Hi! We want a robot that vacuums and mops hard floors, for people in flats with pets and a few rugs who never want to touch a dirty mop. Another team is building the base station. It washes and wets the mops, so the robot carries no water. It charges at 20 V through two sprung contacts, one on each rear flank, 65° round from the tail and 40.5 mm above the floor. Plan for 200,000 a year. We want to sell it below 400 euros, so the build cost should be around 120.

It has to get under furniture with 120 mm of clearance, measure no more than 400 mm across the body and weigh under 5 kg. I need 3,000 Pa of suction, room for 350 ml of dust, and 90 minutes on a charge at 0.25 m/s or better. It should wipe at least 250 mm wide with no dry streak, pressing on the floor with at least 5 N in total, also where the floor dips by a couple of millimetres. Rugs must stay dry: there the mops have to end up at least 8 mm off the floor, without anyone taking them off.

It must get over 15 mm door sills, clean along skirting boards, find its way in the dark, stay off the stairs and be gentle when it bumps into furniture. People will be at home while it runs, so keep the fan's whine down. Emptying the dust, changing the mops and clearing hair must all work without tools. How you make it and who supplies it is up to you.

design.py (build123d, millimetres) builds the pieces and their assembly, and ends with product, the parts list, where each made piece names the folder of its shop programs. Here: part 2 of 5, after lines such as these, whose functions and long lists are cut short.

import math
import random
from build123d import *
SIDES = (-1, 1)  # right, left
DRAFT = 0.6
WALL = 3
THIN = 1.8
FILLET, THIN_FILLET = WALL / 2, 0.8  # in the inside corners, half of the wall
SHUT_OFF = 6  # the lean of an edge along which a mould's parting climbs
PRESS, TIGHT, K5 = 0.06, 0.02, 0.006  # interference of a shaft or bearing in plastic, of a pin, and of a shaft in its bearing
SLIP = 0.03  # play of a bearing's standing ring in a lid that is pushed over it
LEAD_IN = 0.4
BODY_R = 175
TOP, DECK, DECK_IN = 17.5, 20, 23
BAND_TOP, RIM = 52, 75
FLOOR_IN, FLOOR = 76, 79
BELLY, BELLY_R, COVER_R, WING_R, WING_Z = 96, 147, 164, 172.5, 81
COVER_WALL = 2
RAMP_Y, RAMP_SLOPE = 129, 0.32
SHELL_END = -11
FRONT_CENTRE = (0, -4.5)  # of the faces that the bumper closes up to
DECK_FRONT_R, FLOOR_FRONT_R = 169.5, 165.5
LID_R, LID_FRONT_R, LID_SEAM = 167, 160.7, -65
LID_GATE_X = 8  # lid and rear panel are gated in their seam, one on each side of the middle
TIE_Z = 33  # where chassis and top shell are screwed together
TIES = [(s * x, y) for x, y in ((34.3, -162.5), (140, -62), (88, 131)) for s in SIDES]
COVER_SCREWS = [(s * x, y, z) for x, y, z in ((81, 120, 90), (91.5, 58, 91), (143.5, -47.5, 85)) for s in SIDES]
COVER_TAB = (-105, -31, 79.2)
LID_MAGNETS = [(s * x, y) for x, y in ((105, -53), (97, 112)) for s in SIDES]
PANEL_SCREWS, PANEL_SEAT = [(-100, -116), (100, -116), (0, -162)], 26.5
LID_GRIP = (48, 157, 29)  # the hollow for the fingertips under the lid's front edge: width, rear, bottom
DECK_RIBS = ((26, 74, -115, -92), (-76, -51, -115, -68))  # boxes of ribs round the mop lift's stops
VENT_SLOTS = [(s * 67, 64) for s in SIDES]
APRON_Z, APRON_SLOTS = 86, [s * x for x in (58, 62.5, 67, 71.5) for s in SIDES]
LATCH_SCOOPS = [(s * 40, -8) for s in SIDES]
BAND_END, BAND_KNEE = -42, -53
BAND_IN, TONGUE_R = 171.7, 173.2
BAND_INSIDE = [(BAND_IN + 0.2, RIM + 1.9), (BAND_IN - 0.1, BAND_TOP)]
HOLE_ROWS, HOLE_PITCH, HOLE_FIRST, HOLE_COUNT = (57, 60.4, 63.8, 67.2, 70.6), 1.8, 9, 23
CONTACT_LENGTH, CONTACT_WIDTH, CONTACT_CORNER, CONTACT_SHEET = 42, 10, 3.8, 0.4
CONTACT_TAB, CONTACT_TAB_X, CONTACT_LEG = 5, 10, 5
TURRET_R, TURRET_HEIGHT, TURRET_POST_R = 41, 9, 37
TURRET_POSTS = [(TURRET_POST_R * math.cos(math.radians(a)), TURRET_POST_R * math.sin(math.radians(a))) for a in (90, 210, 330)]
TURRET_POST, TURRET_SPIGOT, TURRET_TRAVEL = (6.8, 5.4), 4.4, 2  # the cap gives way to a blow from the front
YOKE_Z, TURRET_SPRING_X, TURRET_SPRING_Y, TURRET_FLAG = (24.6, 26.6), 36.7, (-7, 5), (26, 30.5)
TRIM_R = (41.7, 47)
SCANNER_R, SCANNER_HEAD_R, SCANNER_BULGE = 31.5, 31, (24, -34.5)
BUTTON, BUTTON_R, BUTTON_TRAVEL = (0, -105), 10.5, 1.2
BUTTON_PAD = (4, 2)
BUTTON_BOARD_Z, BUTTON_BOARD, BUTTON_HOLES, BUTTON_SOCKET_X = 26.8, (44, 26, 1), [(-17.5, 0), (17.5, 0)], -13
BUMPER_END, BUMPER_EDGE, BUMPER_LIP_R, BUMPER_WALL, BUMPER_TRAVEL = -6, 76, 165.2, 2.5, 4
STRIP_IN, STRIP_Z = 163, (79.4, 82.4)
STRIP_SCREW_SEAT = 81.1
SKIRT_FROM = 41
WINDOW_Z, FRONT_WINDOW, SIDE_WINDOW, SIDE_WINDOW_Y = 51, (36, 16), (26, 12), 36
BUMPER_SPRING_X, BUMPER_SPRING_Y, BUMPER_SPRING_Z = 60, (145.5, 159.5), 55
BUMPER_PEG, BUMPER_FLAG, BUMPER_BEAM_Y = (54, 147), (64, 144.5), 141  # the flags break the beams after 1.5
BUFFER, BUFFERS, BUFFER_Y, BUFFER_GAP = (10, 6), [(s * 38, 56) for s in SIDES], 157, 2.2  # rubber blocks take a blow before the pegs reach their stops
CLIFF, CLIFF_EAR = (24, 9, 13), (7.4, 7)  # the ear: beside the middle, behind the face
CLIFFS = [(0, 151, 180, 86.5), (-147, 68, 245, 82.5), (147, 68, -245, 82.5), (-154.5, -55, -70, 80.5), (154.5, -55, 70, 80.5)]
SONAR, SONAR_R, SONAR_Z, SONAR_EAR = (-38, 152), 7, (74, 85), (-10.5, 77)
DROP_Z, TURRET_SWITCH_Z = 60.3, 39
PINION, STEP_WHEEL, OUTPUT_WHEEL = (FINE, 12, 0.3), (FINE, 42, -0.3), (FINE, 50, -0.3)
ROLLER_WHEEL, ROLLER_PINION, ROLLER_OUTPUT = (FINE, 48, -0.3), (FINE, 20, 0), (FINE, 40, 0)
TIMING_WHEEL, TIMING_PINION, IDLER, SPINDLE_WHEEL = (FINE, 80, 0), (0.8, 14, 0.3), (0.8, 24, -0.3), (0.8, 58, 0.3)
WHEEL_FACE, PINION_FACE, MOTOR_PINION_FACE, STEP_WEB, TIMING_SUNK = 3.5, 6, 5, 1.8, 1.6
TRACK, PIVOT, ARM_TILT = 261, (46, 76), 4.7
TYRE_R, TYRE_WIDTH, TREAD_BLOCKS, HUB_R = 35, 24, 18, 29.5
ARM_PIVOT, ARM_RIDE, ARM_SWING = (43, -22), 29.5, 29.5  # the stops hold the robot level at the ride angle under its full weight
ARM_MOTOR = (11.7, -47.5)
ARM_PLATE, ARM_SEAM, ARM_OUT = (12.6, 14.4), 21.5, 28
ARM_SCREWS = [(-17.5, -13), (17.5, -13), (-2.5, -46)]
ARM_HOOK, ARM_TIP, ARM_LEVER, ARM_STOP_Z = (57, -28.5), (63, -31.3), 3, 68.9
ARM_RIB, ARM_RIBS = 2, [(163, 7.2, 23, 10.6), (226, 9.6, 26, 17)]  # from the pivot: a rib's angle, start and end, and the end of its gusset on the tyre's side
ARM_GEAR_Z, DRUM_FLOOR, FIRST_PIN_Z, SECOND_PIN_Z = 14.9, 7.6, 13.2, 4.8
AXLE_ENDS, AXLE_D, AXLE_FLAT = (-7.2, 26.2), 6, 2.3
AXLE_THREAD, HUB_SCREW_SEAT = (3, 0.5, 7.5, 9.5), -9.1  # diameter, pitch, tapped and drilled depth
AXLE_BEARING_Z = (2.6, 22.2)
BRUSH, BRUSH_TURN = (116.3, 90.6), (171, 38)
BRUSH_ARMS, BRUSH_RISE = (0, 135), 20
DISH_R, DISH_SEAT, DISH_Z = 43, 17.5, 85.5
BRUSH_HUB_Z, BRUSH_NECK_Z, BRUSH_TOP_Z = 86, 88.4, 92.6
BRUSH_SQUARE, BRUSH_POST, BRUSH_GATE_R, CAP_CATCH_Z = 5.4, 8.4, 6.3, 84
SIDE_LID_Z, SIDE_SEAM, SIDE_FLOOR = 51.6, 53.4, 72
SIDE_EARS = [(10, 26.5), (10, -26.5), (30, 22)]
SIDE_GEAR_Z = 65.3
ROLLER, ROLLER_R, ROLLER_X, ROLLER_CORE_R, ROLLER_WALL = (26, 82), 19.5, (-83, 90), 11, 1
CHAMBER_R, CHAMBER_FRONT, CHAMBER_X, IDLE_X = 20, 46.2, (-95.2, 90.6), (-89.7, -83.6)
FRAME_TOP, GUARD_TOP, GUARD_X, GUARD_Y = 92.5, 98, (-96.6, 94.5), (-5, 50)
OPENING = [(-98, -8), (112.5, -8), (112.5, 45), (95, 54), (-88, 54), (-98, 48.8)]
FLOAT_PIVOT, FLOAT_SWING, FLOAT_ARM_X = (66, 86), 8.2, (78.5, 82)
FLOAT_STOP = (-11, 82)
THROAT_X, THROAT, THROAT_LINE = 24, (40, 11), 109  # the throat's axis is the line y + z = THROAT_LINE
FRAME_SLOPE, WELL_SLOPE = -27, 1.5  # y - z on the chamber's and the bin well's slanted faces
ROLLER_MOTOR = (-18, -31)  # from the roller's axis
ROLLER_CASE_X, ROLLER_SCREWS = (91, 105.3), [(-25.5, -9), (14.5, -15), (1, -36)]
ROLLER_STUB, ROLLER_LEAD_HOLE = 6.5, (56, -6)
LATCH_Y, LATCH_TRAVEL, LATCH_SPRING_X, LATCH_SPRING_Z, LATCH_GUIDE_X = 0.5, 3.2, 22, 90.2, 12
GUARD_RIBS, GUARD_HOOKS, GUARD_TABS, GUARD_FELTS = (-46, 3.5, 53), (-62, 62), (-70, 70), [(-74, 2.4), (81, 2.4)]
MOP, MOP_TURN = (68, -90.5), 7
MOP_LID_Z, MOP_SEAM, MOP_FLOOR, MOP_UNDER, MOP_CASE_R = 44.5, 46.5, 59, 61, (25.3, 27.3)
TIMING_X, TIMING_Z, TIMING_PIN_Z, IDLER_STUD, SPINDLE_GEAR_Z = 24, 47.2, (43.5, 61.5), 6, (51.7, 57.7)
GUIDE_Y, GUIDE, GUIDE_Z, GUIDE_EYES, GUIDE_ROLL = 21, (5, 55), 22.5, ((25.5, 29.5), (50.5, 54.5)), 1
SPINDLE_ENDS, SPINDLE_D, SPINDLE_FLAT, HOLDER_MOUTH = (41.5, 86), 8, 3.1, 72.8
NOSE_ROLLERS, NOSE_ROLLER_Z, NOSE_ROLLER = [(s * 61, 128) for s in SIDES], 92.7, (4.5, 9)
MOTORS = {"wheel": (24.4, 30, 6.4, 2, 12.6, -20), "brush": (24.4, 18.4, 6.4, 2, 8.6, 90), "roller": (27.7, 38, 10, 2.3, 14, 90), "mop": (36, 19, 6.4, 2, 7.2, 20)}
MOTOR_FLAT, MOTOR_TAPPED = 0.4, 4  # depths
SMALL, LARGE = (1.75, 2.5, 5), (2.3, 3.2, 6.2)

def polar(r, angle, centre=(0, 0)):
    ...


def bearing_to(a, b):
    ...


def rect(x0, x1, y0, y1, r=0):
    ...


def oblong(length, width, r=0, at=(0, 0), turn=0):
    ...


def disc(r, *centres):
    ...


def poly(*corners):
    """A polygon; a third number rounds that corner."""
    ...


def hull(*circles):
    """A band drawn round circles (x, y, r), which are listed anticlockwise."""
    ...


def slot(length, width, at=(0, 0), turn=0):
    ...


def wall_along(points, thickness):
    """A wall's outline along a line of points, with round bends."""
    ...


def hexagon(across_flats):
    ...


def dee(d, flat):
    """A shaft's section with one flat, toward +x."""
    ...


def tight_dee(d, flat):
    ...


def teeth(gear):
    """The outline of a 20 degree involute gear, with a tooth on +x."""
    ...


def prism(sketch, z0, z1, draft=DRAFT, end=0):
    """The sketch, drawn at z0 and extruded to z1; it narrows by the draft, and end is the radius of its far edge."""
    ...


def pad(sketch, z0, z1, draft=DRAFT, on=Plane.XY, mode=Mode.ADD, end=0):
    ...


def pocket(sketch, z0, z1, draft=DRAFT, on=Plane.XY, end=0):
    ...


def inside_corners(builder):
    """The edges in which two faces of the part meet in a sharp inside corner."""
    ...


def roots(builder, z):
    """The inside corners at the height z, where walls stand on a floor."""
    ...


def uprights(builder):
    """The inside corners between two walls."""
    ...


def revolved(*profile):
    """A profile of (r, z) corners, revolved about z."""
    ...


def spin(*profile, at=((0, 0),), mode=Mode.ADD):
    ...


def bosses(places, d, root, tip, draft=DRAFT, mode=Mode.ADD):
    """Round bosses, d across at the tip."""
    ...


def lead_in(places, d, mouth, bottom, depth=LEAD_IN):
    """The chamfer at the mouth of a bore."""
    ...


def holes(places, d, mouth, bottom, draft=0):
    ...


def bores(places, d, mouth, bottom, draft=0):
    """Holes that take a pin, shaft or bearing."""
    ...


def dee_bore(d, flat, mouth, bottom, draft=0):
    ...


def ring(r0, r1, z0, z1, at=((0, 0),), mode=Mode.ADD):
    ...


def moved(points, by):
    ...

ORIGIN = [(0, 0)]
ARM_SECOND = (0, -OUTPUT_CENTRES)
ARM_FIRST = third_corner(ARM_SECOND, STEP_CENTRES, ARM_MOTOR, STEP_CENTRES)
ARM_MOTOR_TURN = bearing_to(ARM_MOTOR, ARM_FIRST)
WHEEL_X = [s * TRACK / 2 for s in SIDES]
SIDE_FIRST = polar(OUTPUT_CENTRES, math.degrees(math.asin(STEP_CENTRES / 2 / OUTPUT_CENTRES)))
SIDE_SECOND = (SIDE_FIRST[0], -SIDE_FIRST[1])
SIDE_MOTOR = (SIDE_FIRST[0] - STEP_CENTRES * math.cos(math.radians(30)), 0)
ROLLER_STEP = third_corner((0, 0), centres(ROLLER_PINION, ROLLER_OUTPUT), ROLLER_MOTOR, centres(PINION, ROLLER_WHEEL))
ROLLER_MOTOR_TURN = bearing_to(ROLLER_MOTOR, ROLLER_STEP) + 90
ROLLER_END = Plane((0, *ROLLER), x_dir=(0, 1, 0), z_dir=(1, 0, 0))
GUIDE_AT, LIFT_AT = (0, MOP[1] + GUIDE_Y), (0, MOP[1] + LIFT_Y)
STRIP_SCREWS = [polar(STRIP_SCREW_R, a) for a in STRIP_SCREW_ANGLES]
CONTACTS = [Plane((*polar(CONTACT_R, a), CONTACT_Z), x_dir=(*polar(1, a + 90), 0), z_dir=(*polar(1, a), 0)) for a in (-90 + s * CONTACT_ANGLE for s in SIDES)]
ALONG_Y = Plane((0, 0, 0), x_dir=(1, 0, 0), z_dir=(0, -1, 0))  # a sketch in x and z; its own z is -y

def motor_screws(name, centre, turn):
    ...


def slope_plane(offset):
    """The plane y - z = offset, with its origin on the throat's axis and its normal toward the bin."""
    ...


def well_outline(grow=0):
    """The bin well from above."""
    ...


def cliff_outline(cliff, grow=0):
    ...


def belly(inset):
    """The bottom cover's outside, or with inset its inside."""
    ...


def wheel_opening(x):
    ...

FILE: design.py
def make_bottom_cover():
    with BuildPart() as cover:
        add(belly(0))
        with BuildPart(mode=Mode.SUBTRACT):  # the flat of the belly, which slides over thresholds, is thicker
            add(belly(COVER_WALL))
            pocket(poly((-190, BELLY), (-190, BELLY - WALL), (RAMP_Y - 9, BELLY - WALL), (RAMP_Y + 3, BELLY)), -190, 190, 0, on=Plane.YZ)
        # The apron ahead of the roller, and ribs that stiffen the belly
        pad(rect(-76, 76, OPENING[3][1] - 0.05, OPENING[3][1] + 2.2), BELLY - WALL, APRON_Z, SHUT_OFF / 2)
        pad(Sketch([rect(x - 0.75, x + 0.75, OPENING[3][1] + 4.5, RAMP_Y - 11) for x in (-40, 0, 40)]), BELLY - WALL, 91)
        fillet(roots(cover, BELLY - WALL).filter_by_position(Axis.X, -85, 85), THIN_FILLET)
        pocket(Sketch([oblong(2.4, 8, 0, (x, OPENING[3][1])) for x in APRON_SLOTS]), APRON_Z, BELLY - WALL - 1)
        with BuildPart():
            # Screw wells, roller pockets, and ribs that hold the pivots
            for x, y, seat in COVER_SCREWS:
                bosses([(x, y)], 9, BELLY, seat - 2)
            for x, y in NOSE_ROLLERS:
                pad(oblong(12.8, 13.4, 2, (x, y)), BELLY, NOSE_ROLLER_Z - 6.6)
                pad(oblong(21, 5.2, 1, (x, y)), BELLY, NOSE_ROLLER_Z - 2.6)
            for x in WHEEL_X:
                for u in (-4.8, 17.6):
                    pad(oblong(3, 3.8, 0, (x + u, PIVOT[0])), BELLY, PIVOT[1] + 2.1)
            for s in SIDES:
                pad(oblong(3, 4, 0, (s * (FLOAT_ARM_X[1] + 2.3), FLOAT_PIVOT[0])), BELLY, FLOAT_PIVOT[1] + 2.1)
            # The wall round the carpet sensor
            bosses([SONAR], 2 * SONAR_R + 6, BELLY, 82)
            add(belly(0.7), mode=Mode.INTERSECT)
        pad(disc(COVER_R) + (disc(WING_R) & poly((-190, -20), (0, 100), (190, -20), (190, -190), (-190, -190)) & rect(-190, 190, -190, SHELL_END)), 70, BELLY + 1, 0, mode=Mode.INTERSECT)
        spin((16.4, DISH_Z - 0.8), (18, DISH_Z - 0.8), (17.7, DISH_Z + 1.3), (16.5, DISH_Z + 1.3), at=[(s * BRUSH[0], BRUSH[1]) for s in SIDES])
        # A tab for the screw behind the right wheel
        tab_x, tab_y, tab_seat = COVER_TAB
        pad(hull((tab_x, tab_y, 3.4), (tab_x - 1.5, tab_y + 6, 2.6)), tab_seat, tab_seat - 2)
        pad(disc(2.2, (tab_x - 1.5, tab_y + 6)), tab_seat, tab_seat + 2.2)
        holes([COVER_TAB], LARGE[1], tab_seat, tab_seat - 2)

        # Openings
        with BuildPart(mode=Mode.SUBTRACT):
            pad(poly(*[(*corner, 2) for corner in OPENING]), BELLY + 0.1, 84)
            pad(Sketch([oblong(32, 10, 3, place) for place in LATCH_SCOOPS]), BELLY + 0.1, BELLY - 0.9, 45)
            pad(Sketch([wheel_opening(x) for x in WHEEL_X]), BELLY + 0.1, FLOOR - 1)
            pad(Sketch([cliff_outline(cliff, 0.6) for cliff in CLIFFS]), BELLY, FLOOR - 1)
            pad(Sketch([oblong(40, 8, 2, polar(163.2, bearing_to((0, 0), cliff)), cliff[2]) for cliff in CLIFFS[1:3]]), BELLY, FLOOR - 1)
            pad(Sketch([oblong(15.5, 5.6, 2.7, place) for place in VENT_SLOTS]), BELLY + 0.1, 92)
            pad(hull((*SONAR, SONAR_R + 1.7), (*polar(20, bearing_to((0, 0), SONAR), SONAR), SONAR_R + 2)), BELLY, FLOOR)
            bosses([(s * BRUSH[0], BRUSH[1]) for s in SIDES], 14, BELLY, FLOOR, 0)
        with BuildPart(mode=Mode.SUBTRACT):
            for x, y, seat in COVER_SCREWS:
                bosses([(x, y)], 6.2, BELLY + 0.1, seat)
                bosses([(x, y)], LARGE[1], seat, seat - 2, 0)
            for x, y in NOSE_ROLLERS:
                pad(oblong(10, 10.2, 1, (x, y)), BELLY + 0.1, NOSE_ROLLER_Z - 5)
                pad(oblong(15, 2 - PRESS, 0, (x, y)), BELLY + 0.1, NOSE_ROLLER_Z - 1 + PRESS / 2, 0)
                pad(Sketch([oblong(6, 2 - PRESS, 0, (x + s * 9.7, y)) for s in SIDES]), NOSE_ROLLER_Z - 3, NOSE_ROLLER_Z + 1 - PRESS / 2, 0)
    return cover.part


def band_notch(grow=0):
    """What the band takes from the top shell's wall, seen from the side."""
    return poly((-190, BAND_TOP - grow), (BAND_KNEE + grow, BAND_TOP - grow, 7), (BAND_END - 4 + grow, RIM - 3 - grow, 5), (BAND_END + 7, RIM - 2 - grow), (BAND_END + 7.1, FLOOR), (-190, FLOOR))

def make_top_shell():
    with BuildPart() as shell:
        # Rear half with its wall
        spin((0, DECK), (LID_R + 0.2, DECK), (LID_R + 0.3, TOP), (BODY_R - 0.6, TOP, 6), (BODY_R, RIM), (BODY_R - WALL, RIM), (BODY_R - WALL - 0.6, 23), (171, 21.2, THIN_FILLET), (169.6, 21.2, THIN_FILLET), (168.6, DECK_IN), (0, DECK_IN))
        pad(rect(-200, 200, -200, SHELL_END), RIM + 1, TOP - 1, mode=Mode.INTERSECT)
        pocket(band_notch(0.1), -180, 180, 0, on=Plane.YZ)
        pocket(disc(TONGUE_R + 0.2) & rect(-190, 190, -190, BAND_KNEE - 6), BAND_TOP, BAND_TOP - 2.2, 0)
        with BuildPart(mode=Mode.SUBTRACT):  # inside a slanted line the wall's ends are drafted the other way, and the parting climbs along it
            pad(rect(-190, 190, SHELL_END - 1.2, 0), RIM, DECK_IN)
            pad(poly(*[(s * x, z) for s in SIDES for x, z in ((171, DECK_IN), (174.2, RIM))[::s]]), 0, 15, 0, on=ALONG_Y, mode=Mode.INTERSECT)

        # Two stops that level the raised mop gearbox, and their ribs
        for x0, x1, y0, y1 in DECK_RIBS:
            with BuildPart():
                pad(rect(x0 - 1.1, x1 + 1.1, y0 - 1.1, y1 + 1.1, 3), DECK_IN, MOP_LID_Z - 6)
                pocket(rect(x0 + 0.9, x1 - 0.9, y0 + 0.9, y1 - 0.9, 1.2), MOP_LID_Z - 6, DECK_IN)
        pad(Sketch([oblong(10, 2.2, 0, (s * 52, MOP[1] - 15)) for s in SIDES]), DECK_IN, MOP_LID_Z)
        fillet(uprights(shell).filter_by_position(Axis.X, -100, 100), THIN_FILLET + 0.1)
        fillet(roots(shell, DECK_IN).filter_by_position(Axis.Y, -130, -50).filter_by(lambda edge: edge.length < 100), THIN_FILLET)

        # Front half, behind the bumper
        with BuildPart():
            spin((0, DECK), (DECK_FRONT_R, DECK, 3.5), (DECK_FRONT_R + 0.15, 32), (DECK_FRONT_R - 2, 32), (DECK_FRONT_R - 2.15, DECK_IN, FILLET), (0, DECK_IN), at=[FRONT_CENTRE])
            pocket(rect(-200, 200, -200, 83), 33, DECK_IN, 3 * SHUT_OFF)
            pocket(rect(-200, 200, -200, SHELL_END - 1), 33, TOP, 0)
        pocket(well_outline(0.1), DECK, DECK_IN, 0)
        width, rear, bottom = LID_GRIP
        pad(rect(-width / 2 - 2, width / 2 + 2, rear - 1.8, 170) & disc(DECK_FRONT_R - 1, FRONT_CENTRE), DECK_IN, bottom + 2)
        pocket(rect(-width / 2, width / 2, rear, 175, 3), TOP, bottom, end=THIN_FILLET)

        # Turret collar, with slots for the cap's spigots and troughs for its springs
        (y0, y1), ways = TURRET_SPRING_Y, moved(TURRET_POSTS, (0, -TURRET_TRAVEL / 2))
        ring(SCANNER_HEAD_R, TRIM_R[0] - 0.2, TOP, DECK)
        spin((34.3, DECK_IN), (39.6, DECK_IN), (39.4, DECK), (34.5, DECK), mode=Mode.SUBTRACT)
        pad(Sketch([oblong(9, 11, 2, way) for way in ways] + [rect(s * 31, s * 41.2, y0 - 2, y1 + 4) for s in SIDES]), DECK, YOKE_Z[0] - 0.2)
        holes(ORIGIN, 2 * SCANNER_HEAD_R + 2, YOKE_Z[0], TOP, DRAFT)
        pocket(Sketch([slot(TURRET_SPIGOT + TURRET_TRAVEL + 0.18, TURRET_SPIGOT + 0.45, way, 90) for way in ways]), YOKE_Z[0], TOP)
        pocket(oblong(TURRET_SPIGOT + 0.5, 6, 0, (0, SCANNER_HEAD_R + 2)), YOKE_Z[0], TOP)
        pocket(Sketch([rect(s * TURRET_SPRING_X - 2.2, s * TURRET_SPRING_X + 2.2, y0 - 0.02, y1 + 2.4) for s in SIDES]), YOKE_Z[0], DECK + 0.1)

        # Bosses and seats under the deck
        bosses(TIES, LARGE[2], DECK_IN, TIE_Z)
        holes(TIES, LARGE[0] - 0.1, TIE_Z, DECK_IN, DRAFT)
        bosses(LID_MAGNETS, 12.5, DECK_IN, 24)
        bosses(LID_MAGNETS, 9, 24, 25.8)
        holes(LID_MAGNETS, 9.4, DECK, 22.2)
        holes(LID_MAGNETS, 6.05, 22.2, 24.2)
        bosses(PANEL_SCREWS, 9, DECK_IN, PANEL_SEAT + 2)
        holes(PANEL_SCREWS, SMALL[2] + 0.4, DECK, PANEL_SEAT, DRAFT)
        holes(PANEL_SCREWS, SMALL[1], PANEL_SEAT, PANEL_SEAT + 2)
        holes([BUTTON], 2 * BUTTON_R + 4.6, DECK, DECK_IN)
        bosses(moved(BUTTON_HOLES, BUTTON), SMALL[2], DECK_IN, BUTTON_BOARD_Z)
        holes(moved(BUTTON_HOLES, BUTTON), SMALL[0], BUTTON_BOARD_Z, DECK)
        # A funnel that finds the mop lift's post
        bosses([GUIDE_AT], 10, DECK_IN, GUIDE_EYES[0][0])
        spin((0, GUIDE_Z - 0.7), (2.6, GUIDE_Z - 0.7), (2.62, GUIDE_EYES[0][0] - 1.2), (3.8, GUIDE_EYES[0][0]), (0, GUIDE_EYES[0][0]), at=[GUIDE_AT], mode=Mode.SUBTRACT)
    return shell.part


def gate_relief(x):
    """A chamfer under the seam's edge, which clears the gate of the piece across the seam"""
    pocket(oblong(14, 2.8, 0, (x, LID_SEAM)), DECK, DECK - 1.8, 30)


def make_lid():
    with BuildPart() as lid:
        pad((disc(LID_FRONT_R) + (disc(LID_R) & rect(-190, 190, -190, SHELL_END - 0.5))) & rect(-190, 190, LID_SEAM + 0.2, 190), DECK, TOP, 3)
        holes(ORIGIN, 2 * TRIM_R[1] + 0.4, TOP, DECK)
        spin((0, DECK), (TRIM_R[1] + 1.2, DECK), (TRIM_R[1] + 0.2, DECK - 1.6), (0, DECK - 1.6), mode=Mode.SUBTRACT)  # clears the trim's gate
        gate_relief(-LID_GATE_X)
        bosses(LID_MAGNETS, 9, DECK, 22)
        holes(LID_MAGNETS, 6.05, 22, DECK)
    return lid.part


def make_rear_panel():
    with BuildPart() as panel:
        pad(disc(LID_R) & rect(-190, 190, -190, LID_SEAM - 0.2), DECK, TOP, 3)
        holes([BUTTON], 2 * BUTTON_R + 0.5, TOP, DECK)
        gate_relief(LID_GATE_X)
        bosses(PANEL_SCREWS, SMALL[2], DECK, PANEL_SEAT)
        holes(PANEL_SCREWS, SMALL[0], PANEL_SEAT, DECK)
    return panel.part


def make_button():
    foot = BUTTON_BOARD_Z - BUTTON_TRAVEL
    with BuildPart() as button:
        spin((0, TOP), (BUTTON_R - 0.05, TOP, 0.6), (BUTTON_R, DECK), (BUTTON_R + 2, DECK), (BUTTON_R + 2, DECK + 1.3), (BUTTON_R, DECK + 1.3), (BUTTON_R - 0.1, foot),
             (BUTTON_R - 1.4, foot), (BUTTON_R - 1.5, TOP + THIN), (0, TOP + THIN))
        pocket(rect(BUTTON_R + 1.2, 2 * BUTTON_R, -BUTTON_R, BUTTON_R), DECK, DECK + 1.3, 0)  # a flat keeps the gate off the deck's hole
    return button.part


def make_button_pad():
    """Presses the tactile switch, and gives way for the rest of the stroke."""
    with BuildPart() as soft:
        pad(disc(BUTTON_PAD[0] / 2), 0, BUTTON_PAD[1], 0)
    return soft.part


def make_turret_cap():
    with BuildPart() as cap:
        spin((0, 0), (TURRET_R - 0.1, 0, 3.5), (TURRET_R, TURRET_HEIGHT), (TURRET_R - 1.6, TURRET_HEIGHT), (TURRET_R - 1.7, 2, 1.8), (0, 2))
        spin((35.6, 0), (36.6, 0), (36.5, 0.5), (35.7, 0.5), mode=Mode.SUBTRACT)
        pad(Sketch([slot(*TURRET_POST, post, bearing_to((0, 0), post)) for post in TURRET_POSTS]), 1, TOP)
        bosses(TURRET_POSTS, TURRET_SPIGOT - 0.15, TOP, YOKE_Z[0])
        holes(TURRET_POSTS, SMALL[0] - 0.15, YOKE_Z[0], 8, 0.5)
    return cap.part


def make_turret_yoke():
    """Ties the cap's spigots together under the deck. Its fingers bear on the springs, and its flag trips the switch half way"""
    z0, z1 = YOKE_Z
    seat, (flag_x, flag_y) = TURRET_SPRING_Y[1], TURRET_FLAG
    with BuildPart() as yoke:
        pad((disc(TURRET_R) - disc(SCANNER_R + TURRET_TRAVEL + 0.3) - poly((0, 0), polar(80, 217), polar(80, 270), polar(80, 323))) + disc(3, TURRET_FLAG), z0, z1, 0)
        holes(TURRET_POSTS, SMALL[1], z0, z1)
        for s in SIDES:
            with BuildPart():
                pad(poly((seat, z0), (seat - 0.03, DECK + 1.8), (seat + 1, DECK + 0.4), (seat + 2, DECK + 0.4), (seat + 2.1, z0)), s * TURRET_SPRING_X - 2, s * TURRET_SPRING_X + 2, 0, on=Plane.YZ)
                pad(oblong(3.6, 2.3, 0, (s * TURRET_SPRING_X, seat + 1.13)), z0, DECK, mode=Mode.INTERSECT)
        pad(oblong(1.6, 3, 0, (flag_x, flag_y)), z1, TURRET_SWITCH_Z - 5)
    return yoke.part


def make_turret_trim():
    with BuildPart() as trim:
        spin((TRIM_R[0], DECK), (TRIM_R[1], DECK), (TRIM_R[1], TOP, 0.5), (TRIM_R[0], TOP + 0.9))
        with PolarLocations(sum(TRIM_R) / 2, 48):
            with Locations(Pos(0, 0, TOP - 0.2) * Rot(0, 0, 30) * Rot(45, 0, 0)):
                Box(4, 1.8, 1.8, mode=Mode.SUBTRACT)
    return trim.part


def band_pins(side, under=0):
    """The perforation on one side of the tail: five rows that fade out, and a sparser patch in the middle."""
    spots = [(HOLE_FIRST + HOLE_PITCH * (k + row % 2 / 2), z, min(2.8, 1.4 + 0.2 * (HOLE_COUNT - 1 - k))) for row, z in enumerate(HOLE_ROWS) for k in range(HOLE_COUNT)]
    spots += [(HOLE_PITCH * (0.5 + 1.5 * k + row % 2 * 0.75), z, 2.8) for row, z in enumerate(HOLE_ROWS[:4]) for k in range(3)]
    starts = [(polar(BODY_R - 1.7, -90 + side * angle), z, d) for angle, z, d in spots]
    return [Solid.make_cylinder((d - under) / 2, 10, Plane((x, y - 5, z), z_dir=(0, 1, 0))) for (x, y), z, d in starts]


def contact_recess(side):
    """The seat of a charging contact, the groove round it and the slots for its tabs; all open along x."""
    at = CONTACTS[side > 0]
    outward = Vector(side, 0, 0)
    seat = Solid.extrude((at * oblong(CONTACT_LENGTH + 0.6, CONTACT_WIDTH + 0.6, 4)).face(), outward * 5)
    slots = [Solid.extrude((at * oblong(CONTACT_TAB + 4, 1.4, 0, (-side * CONTACT_TAB_X, s * (CONTACT_WIDTH / 2 - 0.4)))).face().moved(Location(outward * -3.5)), outward * 4) for s in SIDES]
    oval = Solid.extrude((at * (oblong(50, 18, 8) - oblong(48, 16, 7))).face().moved(Location(outward * -2)), outward * 8)  # ends 1 short of the band's end
    return [seat, *slots, oval - revolved((0, BAND_TOP), (BODY_R - 0.6, BAND_TOP), (BODY_R - 0.4, RIM), (0, RIM))]


def plain_band(stock=0):
    with BuildPart() as band:
        spin(*BAND_INSIDE, (BODY_R - 0.25 + stock, BAND_TOP), (BODY_R + stock, RIM), (TONGUE_R, RIM), (TONGUE_R, RIM + 1.9))
        pad(band_notch(), -180, 180, 0, on=Plane.YZ, mode=Mode.INTERSECT)
        pad((disc(TONGUE_R) - disc(BAND_IN - 0.1)) & rect(-190, 190, -190, BAND_KNEE - 7), BAND_TOP, BAND_TOP - 2, 0)
        for s in SIDES:
            add(contact_recess(s), mode=Mode.SUBTRACT)
    return band.part


def make_rear_band():
    with BuildPart() as band:
        add(plain_band())
        add(band_pins(-1) + band_pins(1), mode=Mode.SUBTRACT)
    return band.part


def make_charging_contact():
    """A flat plate with two solder tabs that pass through the band."""
    t, edge, (x0, x1) = CONTACT_SHEET, CONTACT_WIDTH / 2, (CONTACT_TAB_X + s * CONTACT_TAB / 2 for s in SIDES)
    with BuildPart() as contact:
        pad(oblong(CONTACT_LENGTH, CONTACT_WIDTH, CONTACT_CORNER), 0, t, 0)
        for s in SIDES:
            root, inner, outer = (s * (edge - back) for back in (1.5, 0.2 + t, 0.2))
            pocket(rect(x0 - 1, x1 + 1, s * (edge - 1.2), s * (edge + 1)), 0, t, 0)
            pad(poly((root, 0), (inner, 0, t), (inner, -CONTACT_LEG), (outer, -CONTACT_LEG), (outer, t, 2 * t), (root, t)), x0, x1, 0, on=Plane.YZ)
    return contact.part


def bumper_wall(outer, inner):
    """A sleeve between two surfaces that lie so far under the bumper's outside."""
    return revolved((BODY_R - 0.6 - inner, TOP), (BODY_R - 0.6 - outer, TOP), (BODY_R - outer, BUMPER_EDGE), (BODY_R - inner, BUMPER_EDGE))


WINDOWS = {"front": (Plane((0, 160, WINDOW_Z), x_dir=(1, 0, 0), z_dir=(0, 1, 0)), FRONT_WINDOW),
           "side": (Plane((-160, SIDE_WINDOW_Y, WINDOW_Z), x_dir=(0, 1, 0), z_dir=(-1, 0, 0)), SIDE_WINDOW)}


def window_plug(name, grow=0):
    at, (length, height) = WINDOWS[name]
    return at * prism(oblong(length + 2 * grow, height + 2 * grow, height / 2 - 1.5 + grow), 0, 20, 0)[0]


def make_bumper():
    section = poly((BUMPER_LIP_R, TOP), (BODY_R - 0.6, TOP, 6), (BODY_R, BUMPER_EDGE), (BODY_R - BUMPER_WALL, BUMPER_EDGE), (BODY_R - BUMPER_WALL - 0.6, DECK - 0.1, 3.4), (BUMPER_LIP_R, DECK - 0.3))
    with BuildPart() as bumper:
        revolve(ALONG_Y * section, Axis.Z, 180)
        pad(section + section.mirror(Plane.YZ), 0, -BUMPER_END, 0, on=ALONG_Y)
        add([window_plug(name) for name in WINDOWS], mode=Mode.SUBTRACT)
        # Bosses for the strip, and seats for the springs and the buffers
        with BuildPart():
            for x, y in STRIP_SCREWS:
                pad(hull((x, y, 2.6), (x, y + 40, 2.5)), 70, BUMPER_EDGE - 1.5, 1)
            for s in SIDES:
                pad(disc(3.4, (s * BUMPER_SPRING_X, BUMPER_SPRING_Z)), -166, -BUMPER_SPRING_Y[1], 1, on=ALONG_Y)
            pad(disc(5, *BUFFERS) - disc(2.8, *BUFFERS), -171, -BUFFER_Y - BUFFER[1] - BUFFER_GAP, 1, on=ALONG_Y)
            spin((0, TOP), (BODY_R - 2.4, TOP), (BODY_R - 1.8, BUMPER_EDGE), (0, BUMPER_EDGE), mode=Mode.INTERSECT)
        bosses(STRIP_SCREWS, SMALL[2], 71, STRIP_Z[0])
        holes(STRIP_SCREWS, SMALL[0], STRIP_Z[0], 71.5)
        for s in SIDES:
            pad(disc(2.4, (s * BUMPER_SPRING_X, BUMPER_SPRING_Z)), -BUMPER_SPRING_Y[1], 2.5 - BUMPER_SPRING_Y[1], 8, on=ALONG_Y)
            pocket(disc(1.2, (s * BUMPER_SPRING_X, BUMPER_SPRING_Z)), 2.5 - BUMPER_SPRING_Y[1], -161, 1, on=ALONG_Y)
    return bumper.part


def window(name):
    """A pane, flush with the bumper, with a flange behind it; drawn lying, its face toward +z."""
    onto = WINDOWS[name][0].location.inverse()
    with BuildPart() as pane:
        add(onto * (window_plug(name, -0.1) & bumper_wall(0.1, BUMPER_WALL)))
        add(onto * (window_plug(name, 2) & bumper_wall(BUMPER_WALL, BUMPER_WALL + 1.2)))
    return pane.part


def make_front_window():
    return window("front")


def make_side_window():
    return window("side")


def make_bumper_strip():
    z0, z1 = STRIP_Z
    with BuildPart() as strip:
        spin((STRIP_IN, z0), (BODY_R - 2.3, z0), (BODY_R - 2.2, BUMPER_EDGE), (BODY_R, BUMPER_EDGE), (BODY_R - 0.1, z1, 1), (STRIP_IN, z1 - 0.2))
        with BuildPart():  # behind the skirt, a ridge carries its line on
            spin((172, z1 - 0.5), (BODY_R - 0.15, z1 - 1.2), (BODY_R - 0.25, z1 + 2, 0.8), (172.2, z1 + 2, 0.8))
            pad(rect(-190, 190, BUMPER_END - 2, SKIRT_FROM - 0.4), z1 - 2, z1 + 3, 20, mode=Mode.INTERSECT)
        pad(poly((-190, BUMPER_END), (-172, BUMPER_END), (-160, BUMPER_END + 10), (160, BUMPER_END + 10), (172, BUMPER_END), (190, BUMPER_END), (190, 190), (-190, 190)), BUMPER_EDGE - 1, z1 + 3, mode=Mode.INTERSECT)
        pocket((disc(173.6) - disc(172.4)) & rect(-190, 190, SKIRT_FROM + 2, 190), z1 + 1, z1 - 1.2, 0)
        for x, y, turn, _ in CLIFFS[1:3]:
            pocket(oblong(CLIFF[0] + 9, CLIFF[1] + 6, 3, (x - math.copysign(1, x), y + 2), turn), z0, z1, 0)
        pocket(Sketch([Rot(0, 0, a) * oblong(20, 26, 8, (158.5, 0)) for a in (46, 76, 104, 134)]), z0, z1, 0)
        holes(STRIP_SCREWS, 4.8, z1, STRIP_SCREW_SEAT)
        holes(STRIP_SCREWS, SMALL[1], z1, z0)
        # Tongues with the guide pegs and the switches' flags
        for s in SIDES:
            pad(poly((s * 50, 142), (s * 69, 142), (s * 69, 150), (s * 50, 157)), z0, z0 + 2.2, 0)
            pad(oblong(4, 4, 0, (s * BUMPER_PEG[0], BUMPER_PEG[1])), z0, z0 - 6)
            pad(oblong(1.6, 4, 0, (s * BUMPER_FLAG[0], BUMPER_FLAG[1])), z0, z0 - 8)
    return strip.part


def make_buffer():
    """Two of them stop the robot's 0.17 J in 1.5 mm"""
    side, thickness = BUFFER
    with BuildPart() as block:
        pad(oblong(side, side, 1), 0, thickness, 0)
    return block.part


def make_bumper_skirt():
    """The soft rim that keeps rugs and cords from slipping under the bumper."""
    z1 = STRIP_Z[1]
    with BuildPart() as skirt:
        spin((171.8, z1), (174.2, z1), (175.3, z1 + 0.8), (175.2, z1 + 3.4, 1.2), (172.6, z1 + 3.4, 1))
        pad(rect(-190, 190, SKIRT_FROM, 190), z1 - 1, z1 + 5, 25, mode=Mode.INTERSECT)
        pad((disc(173.55) - disc(172.45)) & rect(-190, 190, SKIRT_FROM + 2.2, 190), z1, z1 - 1.2, 0)
    return skirt.part


# ---------------------------------------------------------------- gears and shafts

def pinion_for(motor_name):
    d = MOTORS[motor_name][3]
    with BuildPart() as gear:
        extrude(teeth(PINION), MOTOR_PINION_FACE)
        pocket(dee(*tight_dee(d, d / 2 - MOTOR_FLAT)), 0, MOTOR_PINION_FACE, 0)
        lead_in(ORIGIN, d - 0.2, 0, MOTOR_PINION_FACE, 0.7)
    return gear.part


def make_motor_pinion():
    return pinion_for("wheel")


def make_roller_pinion():
    return pinion_for("roller")


def make_step_gear():
    with BuildPart() as gear:
        extrude(teeth(PINION), PINION_FACE)
        pad(teeth(STEP_WHEEL), PINION_FACE, PINION_FACE + WHEEL_FACE, 0)
        ring(3.4, 9.8, PINION_FACE + STEP_WEB, PINION_FACE + WHEEL_FACE, mode=Mode.SUBTRACT)
        bores(ORIGIN, 2.15, 0, PINION_FACE + WHEEL_FACE)
        lead_in(ORIGIN, 2.15, PINION_FACE + WHEEL_FACE, 0)
    return gear.part


def make_wheel_gear():
    with BuildPart() as gear:
        pad(teeth(OUTPUT_WHEEL), 1, 6.8, 0)
        ring(5.4, 12.2, 3.8, 6.8, mode=Mode.SUBTRACT)
        bosses(ORIGIN, 8.2, 1, 0)
        dee_bore(*tight_dee(AXLE_D, AXLE_FLAT), 0, 6.8)
    return gear.part


def make_brush_gear():
    """The last gear of a side brush, in one with its spindle."""
    top, neck = SIDE_GEAR_Z + 0.7, BRUSH_HUB_Z
    with BuildPart() as gear:
        pad(teeth(OUTPUT_WHEEL), top, SIDE_FLOOR - 0.6, 0)
        ring(4.6, 12.2, top, top + 3, mode=Mode.SUBTRACT)
        bosses(ORIGIN, 11, SIDE_FLOOR - 0.6, SIDE_FLOOR - 0.1)
        bosses(ORIGIN, 7.7, SIDE_FLOOR - 0.1, neck)
        pad(oblong(BRUSH_SQUARE, BRUSH_SQUARE, 0.6), neck, BRUSH_TOP_Z - 0.6)
        holes(ORIGIN, 4.7, top, CAP_CATCH_Z, DRAFT)
        pocket(oblong(3.3, 2.1), BRUSH_TOP_Z, CAP_CATCH_Z, 0.5)  # the cap's prongs catch under this slot
    return gear.part


def make_roller_step_gear():
    with BuildPart() as gear:
        extrude(teeth(ROLLER_PINION), 5)
        pad(teeth(ROLLER_WHEEL), 5, 8.2, 0)
        ring(4.4, 11.6, 6.8, 8.2, mode=Mode.SUBTRACT)
        bores(ORIGIN, 3.15, 0, 8.2)
    return gear.part


def make_roller_gear():
    """Drawn where it lies along the roller's axis: hexagon stub, journal, teeth."""
    with BuildPart() as gear:
        pad(teeth(ROLLER_OUTPUT), 97, 101, 0)
        ring(4.8, 9.6, 99, 101, mode=Mode.SUBTRACT)
        bosses(ORIGIN, 10.4, 97, 96.5)
        bosses(ORIGIN, 8 + PRESS, 96.5, ROLLER_X[1] + 0.2, 0)
        pad(hexagon(ROLLER_STUB), ROLLER_X[1] + 0.2, ROLLER_X[1] - 4.6)
        bosses(ORIGIN, 5, 101, ROLLER_CASE_X[1] - 0.3)
        holes(ORIGIN, 3 - PRESS, ROLLER_CASE_X[1], 92)
        lead_in(ORIGIN, 2.8, ROLLER_CASE_X[1] - 0.3, 92)
        holes(ORIGIN, 3 - PRESS, ROLLER_X[1] - 5, 92, DRAFT)
    return gear.part


def make_timing_gear():
    with BuildPart() as gear:
        extrude(teeth(TIMING_WHEEL), WHEEL_FACE)
        ring(6, 21, 0, TIMING_SUNK, mode=Mode.SUBTRACT)
        pad(teeth(TIMING_PINION), WHEEL_FACE, 11, 0)
        bores(ORIGIN, 5.15, 11, 0)
    return gear.part


def make_idler():
    z0, z1 = SPINDLE_GEAR_Z
    with BuildPart() as gear:
        pad(teeth(IDLER), z0 - 0.6, z1 + 0.2, 0)
        ring(4.9, 6.8, z0 - 0.6, z0 + 3, mode=Mode.SUBTRACT)
        bores(ORIGIN, IDLER_STUD + 0.25, z1 + 0.2, z0 - 0.6)
    return gear.part


def make_spindle_gear():
    z0, z1 = SPINDLE_GEAR_Z
    with BuildPart() as gear:
        pad(teeth(SPINDLE_WHEEL), z0, z1, 0)
        pocket(disc(20) - disc(6.8) - [oblong(44, 1.6, turn=a) for a in (0, 60, 120)], z0, z1 - 2.4)
        bosses(ORIGIN, 13.4, z0, MOP_SEAM + 0.6)
        bosses(ORIGIN, 10.6, z1, MOP_FLOOR - 0.2)
        pocket(dee(*tight_dee(SPINDLE_D, SPINDLE_FLAT)), MOP_SEAM, MOP_FLOOR, 0)
        dee_bore(SPINDLE_D + 0.3, SPINDLE_FLAT + 0.15, MOP_FLOOR - 0.2, z0 + 1.4, 1)
    return gear.part


# diameter, length, diameter and length of the small end at z = 0, the flats' distance from the axis, their spans
WHEEL_AXLE = (AXLE_D, AXLE_ENDS[1] - AXLE_ENDS[0], 4, AXLE_ENDS[1] - AXLE_BEARING_Z[1], AXLE_FLAT, [(4, AXLE_ENDS[1] - DRUM_FLOOR), (AXLE_ENDS[1] - 1.2, AXLE_ENDS[1] - AXLE_ENDS[0])])
MOP_SPINDLE = (SPINDLE_D, SPINDLE_ENDS[1] - SPINDLE_ENDS[0], 6, MOP_SEAM - SPINDLE_ENDS[0], SPINDLE_FLAT, [(5, MOP_FLOOR - SPINDLE_ENDS[0]), (HOLDER_MOUTH - SPINDLE_ENDS[0], SPINDLE_ENDS[1] - SPINDLE_ENDS[0])])


def shaft(d, length, small_d, small_length, flat, spans, thread=None):
    r, small, c = (d + K5) / 2, (small_d + K5) / 2, LEAD_IN
    with BuildPart() as part:
        spin((0, 0), (small - c, 0), (small, c), (small, small_length), (r - c, small_length), (r, small_length + c), (r, length - c), (r - c, length), (0, length))
        for z0, z1 in spans:
            pocket(rect(flat, d, -d, d), z0, z1, 0)
        if thread:
            major, pitch, tapped, drilled = thread
            core = (major - pitch) / 2
            holes(ORIGIN, major, length, length - tapped)
            spin((0, length), (core, length), (core, length - drilled), (0, length - drilled - 0.6 * core), mode=Mode.SUBTRACT)
    return part.part


def make_wheel_axle():
    return shaft(*WHEEL_AXLE, AXLE_THREAD)


def make_mop_spindle():
    return shaft(*MOP_SPINDLE)


# ---------------------------------------------------------------- wheel module

def arm_outline(grow=0):
    (rear, front, top), g = ARM_SCREWS, grow
    return hull((*front, 4.8 + g), (0, 0, 17.5 + g), (*rear, 4.8 + g), (*top, 4.8 + g), (*ARM_MOTOR, 13.5 + g), (*ARM_FIRST, 15.4 + g))


def make_wheel_arm():
    back, face = ARM_PLATE
    px, py = ARM_PIVOT
    fender = poly((0, 0), polar(45, 183), polar(45, 228))
    plate = disc(29) + (disc(38.2) & fender) + (hull((px, py, 4.5), (10, -16, 14), (*ARM_MOTOR, 12)) & rect(0, px - 1.5, -60, 0))
    rib = lambda angle, *ends: wall_along([polar(r, angle, ARM_PIVOT) for r in ends], ARM_RIB)
    with BuildPart() as arm:
        pad(disc(70), back, face, 0)
        pad(arm_outline(), back, ARM_SEAM)
        # Two ribs in a V run from the gear housing toward the pivot, and gussets tie them to its boss: they keep the wheel upright
        pad(Sketch([rib(angle, near, far) for angle, near, far, _ in ARM_RIBS]), face, ARM_SEAM - THIN_FILLET)
        pad(Sketch([rib(angle, 3.7, reach) for angle, _, _, reach in ARM_RIBS]), back, ARM_LEVER / 2)
        fillet(roots(arm, back), THIN_FILLET)
        pad((disc(38.2) - disc(36.4)) & fender, back, -TYRE_WIDTH / 2)
        fillet(roots(arm, face) + roots(arm, back).filter_by(GeomType.CIRCLE).sort_by(SortBy.RADIUS)[:1], THIN_FILLET)
        pad(plate, -TYRE_WIDTH, ARM_SEAM, 0, mode=Mode.INTERSECT)
        pad(arm_outline(), back, ARM_SEAM)
        pocket(arm_outline(-1.6), ARM_SEAM, face, end=THIN_FILLET)
        # The drum that holds the last gear reaches into the wheel
        pad(hull((0, 0, 17.8), (*ARM_SECOND, 6.8)), back, DRUM_FLOOR - THIN, end=THIN_FILLET + THIN)
        bosses(ORIGIN, 16.6, DRUM_FLOOR - THIN, AXLE_BEARING_Z[0] - 1)
        fillet(roots(arm, back).filter_by_position(Axis.X, -20, 20) + roots(arm, DRUM_FLOOR - THIN), THIN_FILLET)
        pocket(hull((0, 0, 15.85), (*ARM_SECOND, 5.1)), ARM_SEAM, DRUM_FLOOR, end=THIN_FILLET)
        bores(ORIGIN, 13 - PRESS, DRUM_FLOOR, AXLE_BEARING_Z[0])
        holes(ORIGIN, 10, AXLE_BEARING_Z[0], 0)
        bosses([ARM_SECOND], 5, DRUM_FLOOR - THIN, 3.4)
        bosses([ARM_SECOND], 4.4, DRUM_FLOOR, ARM_GEAR_Z - PINION_FACE - 0.15)
        bores([ARM_SECOND], 2 - TIGHT, ARM_GEAR_Z - PINION_FACE - 0.15, SECOND_PIN_Z)
        bosses([ARM_FIRST], 4.4, face, ARM_GEAR_Z - 0.15)
        bores([ARM_FIRST], 2 - TIGHT, ARM_GEAR_Z - 0.15, FIRST_PIN_Z)
        bores([ARM_MOTOR], 6.5, back, face)
        holes(motor_screws("wheel", ARM_MOTOR, ARM_MOTOR_TURN), 3.2, face, back)
        bosses(ARM_SCREWS, 6.6, face, ARM_SEAM)
        holes(ARM_SCREWS, SMALL[0], ARM_SEAM, face - 0.6)
        # Pivot boss and spring lever; the boss's halves are drafted against each other, and meet in a leaning plane
        for root, tip, way in ((back, -ARM_LEVER / 2, -1), (-ARM_LEVER / 2, face, 1)):
            with BuildPart():
                pad(disc(4.5, ARM_PIVOT), root, tip)
                split(bisect_by=Plane((px - 0.2 * way, py, -ARM_LEVER / 2), z_dir=Vector(1, 0, math.tan(math.radians(SHUT_OFF))) * way), keep=Keep.TOP)
        pad(hull((px, py, 4.4), (*ARM_TIP, 2.5)) & rect(px, 70, -40, 0), -ARM_LEVER / 2, ARM_LEVER / 2, 0)
        bores([ARM_PIVOT], 4 - 2 * TIGHT, face, -ARM_LEVER / 2)
        holes([ARM_PIVOT], 4 - 2 * TIGHT, face, 10, DRAFT)
        holes([ARM_PIVOT], 4 - 2 * TIGHT, -ARM_LEVER / 2, 3, DRAFT)
        holes([ARM_HOOK], 2, ARM_LEVER / 2, -ARM_LEVER / 2)
    return arm.part


def make_arm_cover():
    inside = ARM_OUT - THIN
    with BuildPart() as cover:
        pad(arm_outline(-0.1), ARM_SEAM, ARM_OUT, 6)
        fillet(cover.edges().group_by(Axis.Z)[-1], 2.4)
        pocket(arm_outline(-1.7), ARM_SEAM, inside, 8)
        bosses(ORIGIN, 12.4, inside, AXLE_BEARING_Z[1])
        bosses([ARM_SECOND], 4.4, inside, ARM_GEAR_Z + WHEEL_FACE + 0.2)
        fillet(roots(cover, inside), THIN_FILLET)
        bosses(ARM_SCREWS, 6.6, inside, ARM_SEAM)
        holes(ARM_SCREWS, 4.5, ARM_OUT, ARM_SEAM + 2.6, DRAFT)
        holes(ARM_SCREWS, SMALL[1], ARM_OUT, ARM_SEAM)
        bores(ORIGIN, 9 + SLIP, AXLE_BEARING_Z[1], inside)
        holes(ORIGIN, 6.6, inside, inside + 0.5)
        bosses([ARM_FIRST], 5, inside, ARM_GEAR_Z + PINION_FACE + WHEEL_FACE + 0.2)
        bores([ARM_FIRST], 2.1, ARM_GEAR_Z + PINION_FACE + WHEEL_FACE + 0.2, FIRST_PIN_Z + 14.1)
        bores([ARM_SECOND], 2.1, ARM_GEAR_Z + WHEEL_FACE + 0.2, SECOND_PIN_Z + 22.1)
    return cover.part


def make_wheel_hub():
    half, web = TYRE_WIDTH / 2, WALL + 0.2 - TYRE_WIDTH / 2
    with BuildPart() as hub:
        spin((0, -half + 0.2), (HUB_R - 0.3, -half + 0.5, 1), (HUB_R, half), (HUB_R - 2.6, half), (HUB_R - 2.9, web, 1), (0, web))
        bosses(ORIGIN, 11, web, 1.2)
        pad(oblong(56, 1.4) + [oblong(56, 1.4, turn=a) for a in (60, 120)], web, -2)
        dee_bore(AXLE_D + 0.26, AXLE_FLAT + 0.13, 1.2, AXLE_ENDS[0], 0.5)
        holes(ORIGIN, 3.3, AXLE_ENDS[0], HUB_SCREW_SEAT)
        holes(ORIGIN, 6.2, -half, HUB_SCREW_SEAT, DRAFT)
    return hub.part

def make_tyre():
    half, pitch, base = TYRE_WIDTH / 2, 360 / TREAD_BLOCKS, TYRE_R - 2.2
    ribs = [polar(TYRE_R - 0.35 * (k % 2), -6 + 2 * k) for k in range(7)]
    block = poly(polar(base - 0.5, -7), *ribs, polar(base - 0.5, 7))
    with BuildPart() as tyre:
        spin((HUB_R - 0.28, -half + 1.5), (HUB_R + 0.2, -half), (base, -half), (base, -0.8), (TYRE_R - 0.6, -0.6), (TYRE_R - 0.6, 0.6), (base, 0.8), (base, half), (HUB_R, half))
        for s in SIDES:
            pad(Sketch([Rot(0, 0, pitch * (k + (s > 0) / 2)) * block for k in range(TREAD_BLOCKS)]), 0, s * half, 0)
            holes([polar(base - 0.6, pitch * (k + (s > 0) / 2)) for k in range(TREAD_BLOCKS)], 2.4, s * half, s * (half - 4))
    return tyre.part


# ---------------------------------------------------------------- side brushes

def side_outline(grow=0):
    return hull((0, 0, 17.5 + grow), (*SIDE_SECOND, 15.2 + grow), (*SIDE_FIRST, 15.2 + grow))


def side_flange():
    return side_outline() + [hull((x, y, 3.2), (0.6 * x + 5, 0.55 * y, 6)) for x, y in SIDE_EARS]


def make_side_case():
    pins, under = [SIDE_FIRST, SIDE_SECOND], SIDE_FLOOR + THIN
    with BuildPart() as case:
        pad(side_flange(), SIDE_SEAM, SIDE_SEAM + THIN, 0)
        pad(side_outline(), SIDE_SEAM, under)
        pocket(side_outline(-1.5), SIDE_SEAM, SIDE_FLOOR)
        bosses(ORIGIN, 12.2, under, BRUSH_HUB_Z - 0.2)
        bores(ORIGIN, 7.95, SIDE_FLOOR, BRUSH_HUB_Z, DRAFT)
        bosses(pins, 5, under, FLOOR_IN - 0.2)
        bosses([SIDE_FIRST], 4.4, SIDE_FLOOR, SIDE_GEAR_Z + 0.15)
        bosses([SIDE_SECOND], 4.4, SIDE_FLOOR, SIDE_GEAR_Z + PINION_FACE + 0.15)
        for place, top in zip(pins, (SIDE_GEAR_Z, SIDE_GEAR_Z + PINION_FACE)):
            bores([place], 2 - TIGHT, top + 0.15, 74.8)
        holes(SIDE_EARS, LARGE[1], SIDE_SEAM, SIDE_SEAM + THIN)
    return case.part


def make_side_lid():
    with BuildPart() as lid:
        pad(side_flange(), SIDE_LID_Z, SIDE_SEAM, 0)
        for place, d, tip in ((SIDE_FIRST, 5, SIDE_GEAR_Z - PINION_FACE - WHEEL_FACE - 0.2), (SIDE_SECOND, 4.4, SIDE_GEAR_Z - WHEEL_FACE - 0.2)):
            bosses([place], d, SIDE_SEAM, tip)
            bores([place], 2.1, tip, SIDE_LID_Z + 1.1)
        bores([SIDE_MOTOR], 6.5, SIDE_LID_Z, SIDE_SEAM)
        holes(motor_screws("brush", SIDE_MOTOR, 90), 2.2, SIDE_LID_Z, SIDE_SEAM)
        holes(SIDE_EARS, LARGE[1], SIDE_LID_Z, SIDE_SEAM)
    return lid.part


def make_brush_hub():
    with BuildPart() as hub:
        spin((0, BRUSH_HUB_Z), (15.6, BRUSH_HUB_Z), (15.5, BRUSH_HUB_Z + 1.4, 0.8), (9, BRUSH_NECK_Z), (0, BRUSH_NECK_Z))
        ring(BRUSH_GATE_R - 0.8, BRUSH_GATE_R + 0.8, BRUSH_NECK_Z - 0.6, BRUSH_NECK_Z, mode=Mode.SUBTRACT)  # clears the arms' gate
        pad(oblong(BRUSH_POST, BRUSH_POST, 1.5), BRUSH_NECK_Z, BRUSH_TOP_Z)
        pocket(oblong(BRUSH_SQUARE + 0.2, BRUSH_SQUARE + 0.2, 0.6), BRUSH_HUB_Z, BRUSH_TOP_Z)
    return hub.part


ARM_LENGTH, SLEEVE = 27.5, 6.5
BRUSH_AXES = [Rot(0, 0, a) * Pos(6, 0, BRUSH_NECK_Z + 2) * Rot(0, 90 - BRUSH_RISE, 0) for a in BRUSH_ARMS]  # z runs along an arm
TUFT_ROOT, TUFT_TIP = (2, 4.6), 67


def make_brush_arms():
    with BuildPart() as arms:
        bosses(ORIGIN, 15, BRUSH_NECK_Z, BRUSH_TOP_Z)
        for axis in BRUSH_AXES:
            pad(oblong(2.8, 5.6, 0.8), 0, ARM_LENGTH - SLEEVE, 0, on=axis)
            pad(oblong(4, 6.8, 1.2), ARM_LENGTH - SLEEVE - 1, ARM_LENGTH, 0, on=axis)
            pocket(oblong(*[size - 0.04 for size in TUFT_ROOT]), ARM_LENGTH - SLEEVE + 0.5, ARM_LENGTH, 0, on=axis)
        pocket(oblong(BRUSH_POST - PRESS, BRUSH_POST - PRESS, 1.5), BRUSH_NECK_Z, BRUSH_TOP_Z)
    return arms.part


def make_tuft():
    flutes = lambda a, b: poly(*[(a * (1 - 0.05 * (k % 2)) * math.cos(k * math.pi / 8), b * (1 - 0.05 * (k % 2)) * math.sin(k * math.pi / 8)) for k in range(16)])
    with BuildPart() as tuft:
        pad(oblong(*TUFT_ROOT), ARM_LENGTH - SLEEVE + 0.48, ARM_LENGTH + 0.5, 0)
        loft([Plane.XY.offset(ARM_LENGTH + 0.5) * flutes(1, 2.3), Plane.XY.offset(TUFT_TIP) * flutes(1.3, 5)], ruled=True)
        pocket(Sketch([poly((y * 0.7, TUFT_TIP - 20), (y + 0.5, TUFT_TIP + 1), (y - 0.5, TUFT_TIP + 1)) for y in (-1.9, 1.9)]), -3, 3, 0, on=Plane.YZ)
    return tuft.part


def make_brush_cap():
    """A snap rivet that keeps the brush on its spindle. Drawn lying, with y toward the floor."""
    top, catch = BRUSH_TOP_Z, CAP_CATCH_Z - 0.25
    with BuildPart() as cap:
        add(Rot(-90, 0, 0) * revolved((0, top - 0.1), (6.8, top + 0.15, 0.2), (6.7, top + 1.2, 0.6), (0, top + 1.5)))
        for s in SIDES:
            prong = [(0, top + 0.3), (1.5, top + 0.3), (1.5, catch + 0.25), (2.05, catch), (2.05, catch - 0.3), (1.5, catch - 1.6), (0.55, catch - 1.6), (0.55, top - 2.4), (0, top - 2.4)]
            pad(poly(*[(s * x, y) for x, y in prong]), -0.8, 0.8, 0)
    return cap.part


# ---------------------------------------------------------------- roller module

def chamber(grow=0, top=FRAME_TOP):
    """The roller's chamber, seen from its end."""
    rear, front, roof = ROLLER[0] - CHAMBER_R - grow, CHAMBER_FRONT + grow, ROLLER[1] - CHAMBER_R - grow
    slope, bend = FRAME_SLOPE + grow * math.sqrt(2), max(1 + grow, 0.5)
    return poly((rear - 0.25, top), (rear + 0.1, roof, CHAMBER_R + grow - 0.3), (roof + slope, roof, bend), (front - 0.1, front - 0.1 - slope, bend), (front + 0.15, top))


def roller_case(grow=0):
    rear, front, top = ROLLER_SCREWS
    return hull((*front, 4 + grow), (0, 0, 14.4 + grow), (*rear, 4 + grow), (*ROLLER_MOTOR, 14 + grow), (*top, 4 + grow))


def gear_pocket():
    """The roller gearbox's inside, open toward +z in the frame of the roller's end."""
    floor, mouth = ROLLER_CASE_X[0] + THIN, ROLLER_CASE_X[1]
    with BuildPart() as room:
        pad(roller_case(-1.4), mouth, floor)
        bosses(ORIGIN, 19.4, floor, 96.5, mode=Mode.SUBTRACT)
        fillet(room.edges().group_by(Axis.Z)[0], THIN_FILLET)
        bosses([ROLLER_STEP], 7, floor, 96.3, mode=Mode.SUBTRACT)
        bosses(ROLLER_SCREWS, 5.4, floor, mouth, mode=Mode.SUBTRACT)
        bosses(ORIGIN, 16 - PRESS, 96.5, 91.5, 0)
        bosses(ORIGIN, 12.5, 91.5, CHAMBER_X[1] - 0.8, 0)
        bosses([ROLLER_STEP], 3 - 2 * TIGHT, 96.3, floor + 0.6, 0)
        for place, d, face in (((0, 0), 16 - PRESS, 96.5), (ROLLER_STEP, 3 - 2 * TIGHT, 96.3)):
            spin((0, face), (d / 2 + LEAD_IN, face), (d / 2, face - LEAD_IN), (0, face - LEAD_IN), at=[place])
        bosses(ROLLER_SCREWS, SMALL[0], mouth, floor + 1, 0)
        bosses([ROLLER_MOTOR], 10.1, floor, ROLLER_CASE_X[0] - 0.5, 0)
        bosses(motor_screws("roller", ROLLER_MOTOR, ROLLER_MOTOR_TURN), 2.7, floor, ROLLER_CASE_X[0] - 0.5, 0)
    return room.part


def frame_plan(right, left, front):
    return poly((right, GUARD_Y[0], 1), (left, GUARD_Y[0]), (left, front), (right + 8.5, front), (right, front - 5.2))


def make_roller_frame():
    (right, left), under = CHAMBER_X, FRAME_TOP - THIN
    with BuildPart() as frame:
        pad(chamber(THIN), right - 2, left + 2.2, 0, on=Plane.YZ)
        pad(rect(right - THIN, left + 7, -20, 60), FRAME_TOP, 60, mode=Mode.INTERSECT, end=THIN_FILLET + THIN)
        with BuildPart():  # a corner post, drafted the other way, along whose slanted side the parting climbs
            pad(rect(left - 5, left + 2.2, 3.6, 5.5), 78, FRAME_TOP)
            pad(rect(left - 3.3, left + 9, -5, 15), FRAME_TOP, 78, 2 * SHUT_OFF, mode=Mode.INTERSECT)
        pad(rect(right - 5, left + 2.2, -20, 60), 55, FRAME_TOP, mode=Mode.INTERSECT)
        pad(frame_plan(right - THIN, ROLLER_CASE_X[0] - 0.8, 52.3) - rect(ROLLER_CASE_X[0] - 6, ROLLER_CASE_X[1], -20, 5), under, FRAME_TOP, 0)
        pad(rect(-48, 48, GUARD_Y[0], 5.5), under, 86.4)  # holds the latches
        fillet(inside_corners(frame).filter_by_position(Axis.X, -80, 80), THIN_FILLET)
        spin((0, 70), (1.7, FRAME_TOP), (0, FRAME_TOP), at=[(left + 2.1, CHAMBER_FRONT + THIN + 0.3)], mode=Mode.SUBTRACT)  # the parting climbs along this flute
        pad(roller_case(), *ROLLER_CASE_X, 0, on=ROLLER_END)
        with BuildPart(mode=Mode.SUBTRACT) as room:
            pad(chamber(), right - 1, left + 1, 0, on=Plane.YZ)
            pad(rect(right, left + 0.3, -20, 60), FRAME_TOP, 55, mode=Mode.INTERSECT)
            fillet(room.edges().filter_by(Axis.X, reverse=True) - room.edges().group_by(Axis.Z)[-1], THIN_FILLET)
        add(ROLLER_END * gear_pocket(), mode=Mode.SUBTRACT)
        pocket(oblong(*THROAT, 3), 3, -0.5, 2, on=slope_plane(FRAME_SLOPE))

        # Pivot arms, the float's stop and the bars that the guard hooks under
        py, pz = FLOAT_PIVOT
        for s in SIDES:
            x0, x1 = s * FLOAT_ARM_X[0], s * FLOAT_ARM_X[1]
            pad(rect(x0, x1, CHAMBER_FRONT + 1, py + 3.5), pz, under + 0.2)
            pad(rect(x0, x1, CHAMBER_FRONT + 1, py + 3.5), pz, pz - 4)
            pad(disc(2, FLOAT_PIVOT), x1 - s, x1 + s * 4.2, 0, on=Plane.YZ)
        fillet(inside_corners(frame).filter_by_position(Axis.Y, CHAMBER_FRONT + 1, 53).filter_by(lambda edge: 78 < abs(edge.center().X) < 83 and abs((edge % 0.5).X) < 0.1), THIN_FILLET - 0.1)
        for x in GUARD_HOOKS:
            pad(rect(x - 7, x + 7, CHAMBER_FRONT + 1, 52.3), under, 83.2)
            pocket(rect(x - 5.2, x + 5.2, 47.9, GUARD_Y[1] + 0.3), FRAME_TOP, 83.2)
        with BuildPart():
            pad(rect(-9, 9, GUARD_Y[0], GUARD_Y[0] + 2), 86.4, FLOAT_STOP[1] - 2)
            pad(rect(-8, 8, -10, 5), 86.4, FLOAT_STOP[1] - 2, 3 * SHUT_OFF, mode=Mode.INTERSECT)
        pad(rect(-6, 6, FLOAT_STOP[0], GUARD_Y[0] + 1), FLOAT_STOP[1], FLOAT_STOP[1] - 2, 0)
        fillet((roots(frame, FLOAT_STOP[1]) + roots(frame, 86.4).filter_by_position(Axis.Y, -4, 0)).filter_by(Axis.X), THIN_FILLET)

        # Trough for the latches, with a bridge over each toe and cheeks that guide the spring
        cheeks = [rect(-LATCH_GUIDE_X, LATCH_GUIDE_X, LATCH_Y + s * 2.25, LATCH_Y + s * 4) for s in SIDES]
        pocket(rect(-46.05, 46.05, LATCH_Y - 2.75, LATCH_Y + 2.75) - cheeks, FRAME_TOP, 88, end=THIN / 4)
        for s in SIDES:
            pad(rect(s * 38, s * 46.1, LATCH_Y - 3, LATCH_Y + 3), under + 0.1, FRAME_TOP, 0)
            pocket(rect(s * 37.2, s * 46, LATCH_Y - 2.75, LATCH_Y + 2.75), 86.4, 88.5, 0)
    return frame.part


def shoe_section(x, front, top, inset=0, root=86.8):
    return Plane.XY.offset(x) * poly(*moved([(GUARD_Y[0] + inset, root), (front - inset, root), (front - inset, 94 - inset / 2), (front - 6 - inset / 2, top - inset), (-1.5 + inset / 2, top - inset), (GUARD_Y[0] + inset, 95 - inset / 2)], (-ROLLER[0], -ROLLER[1])))
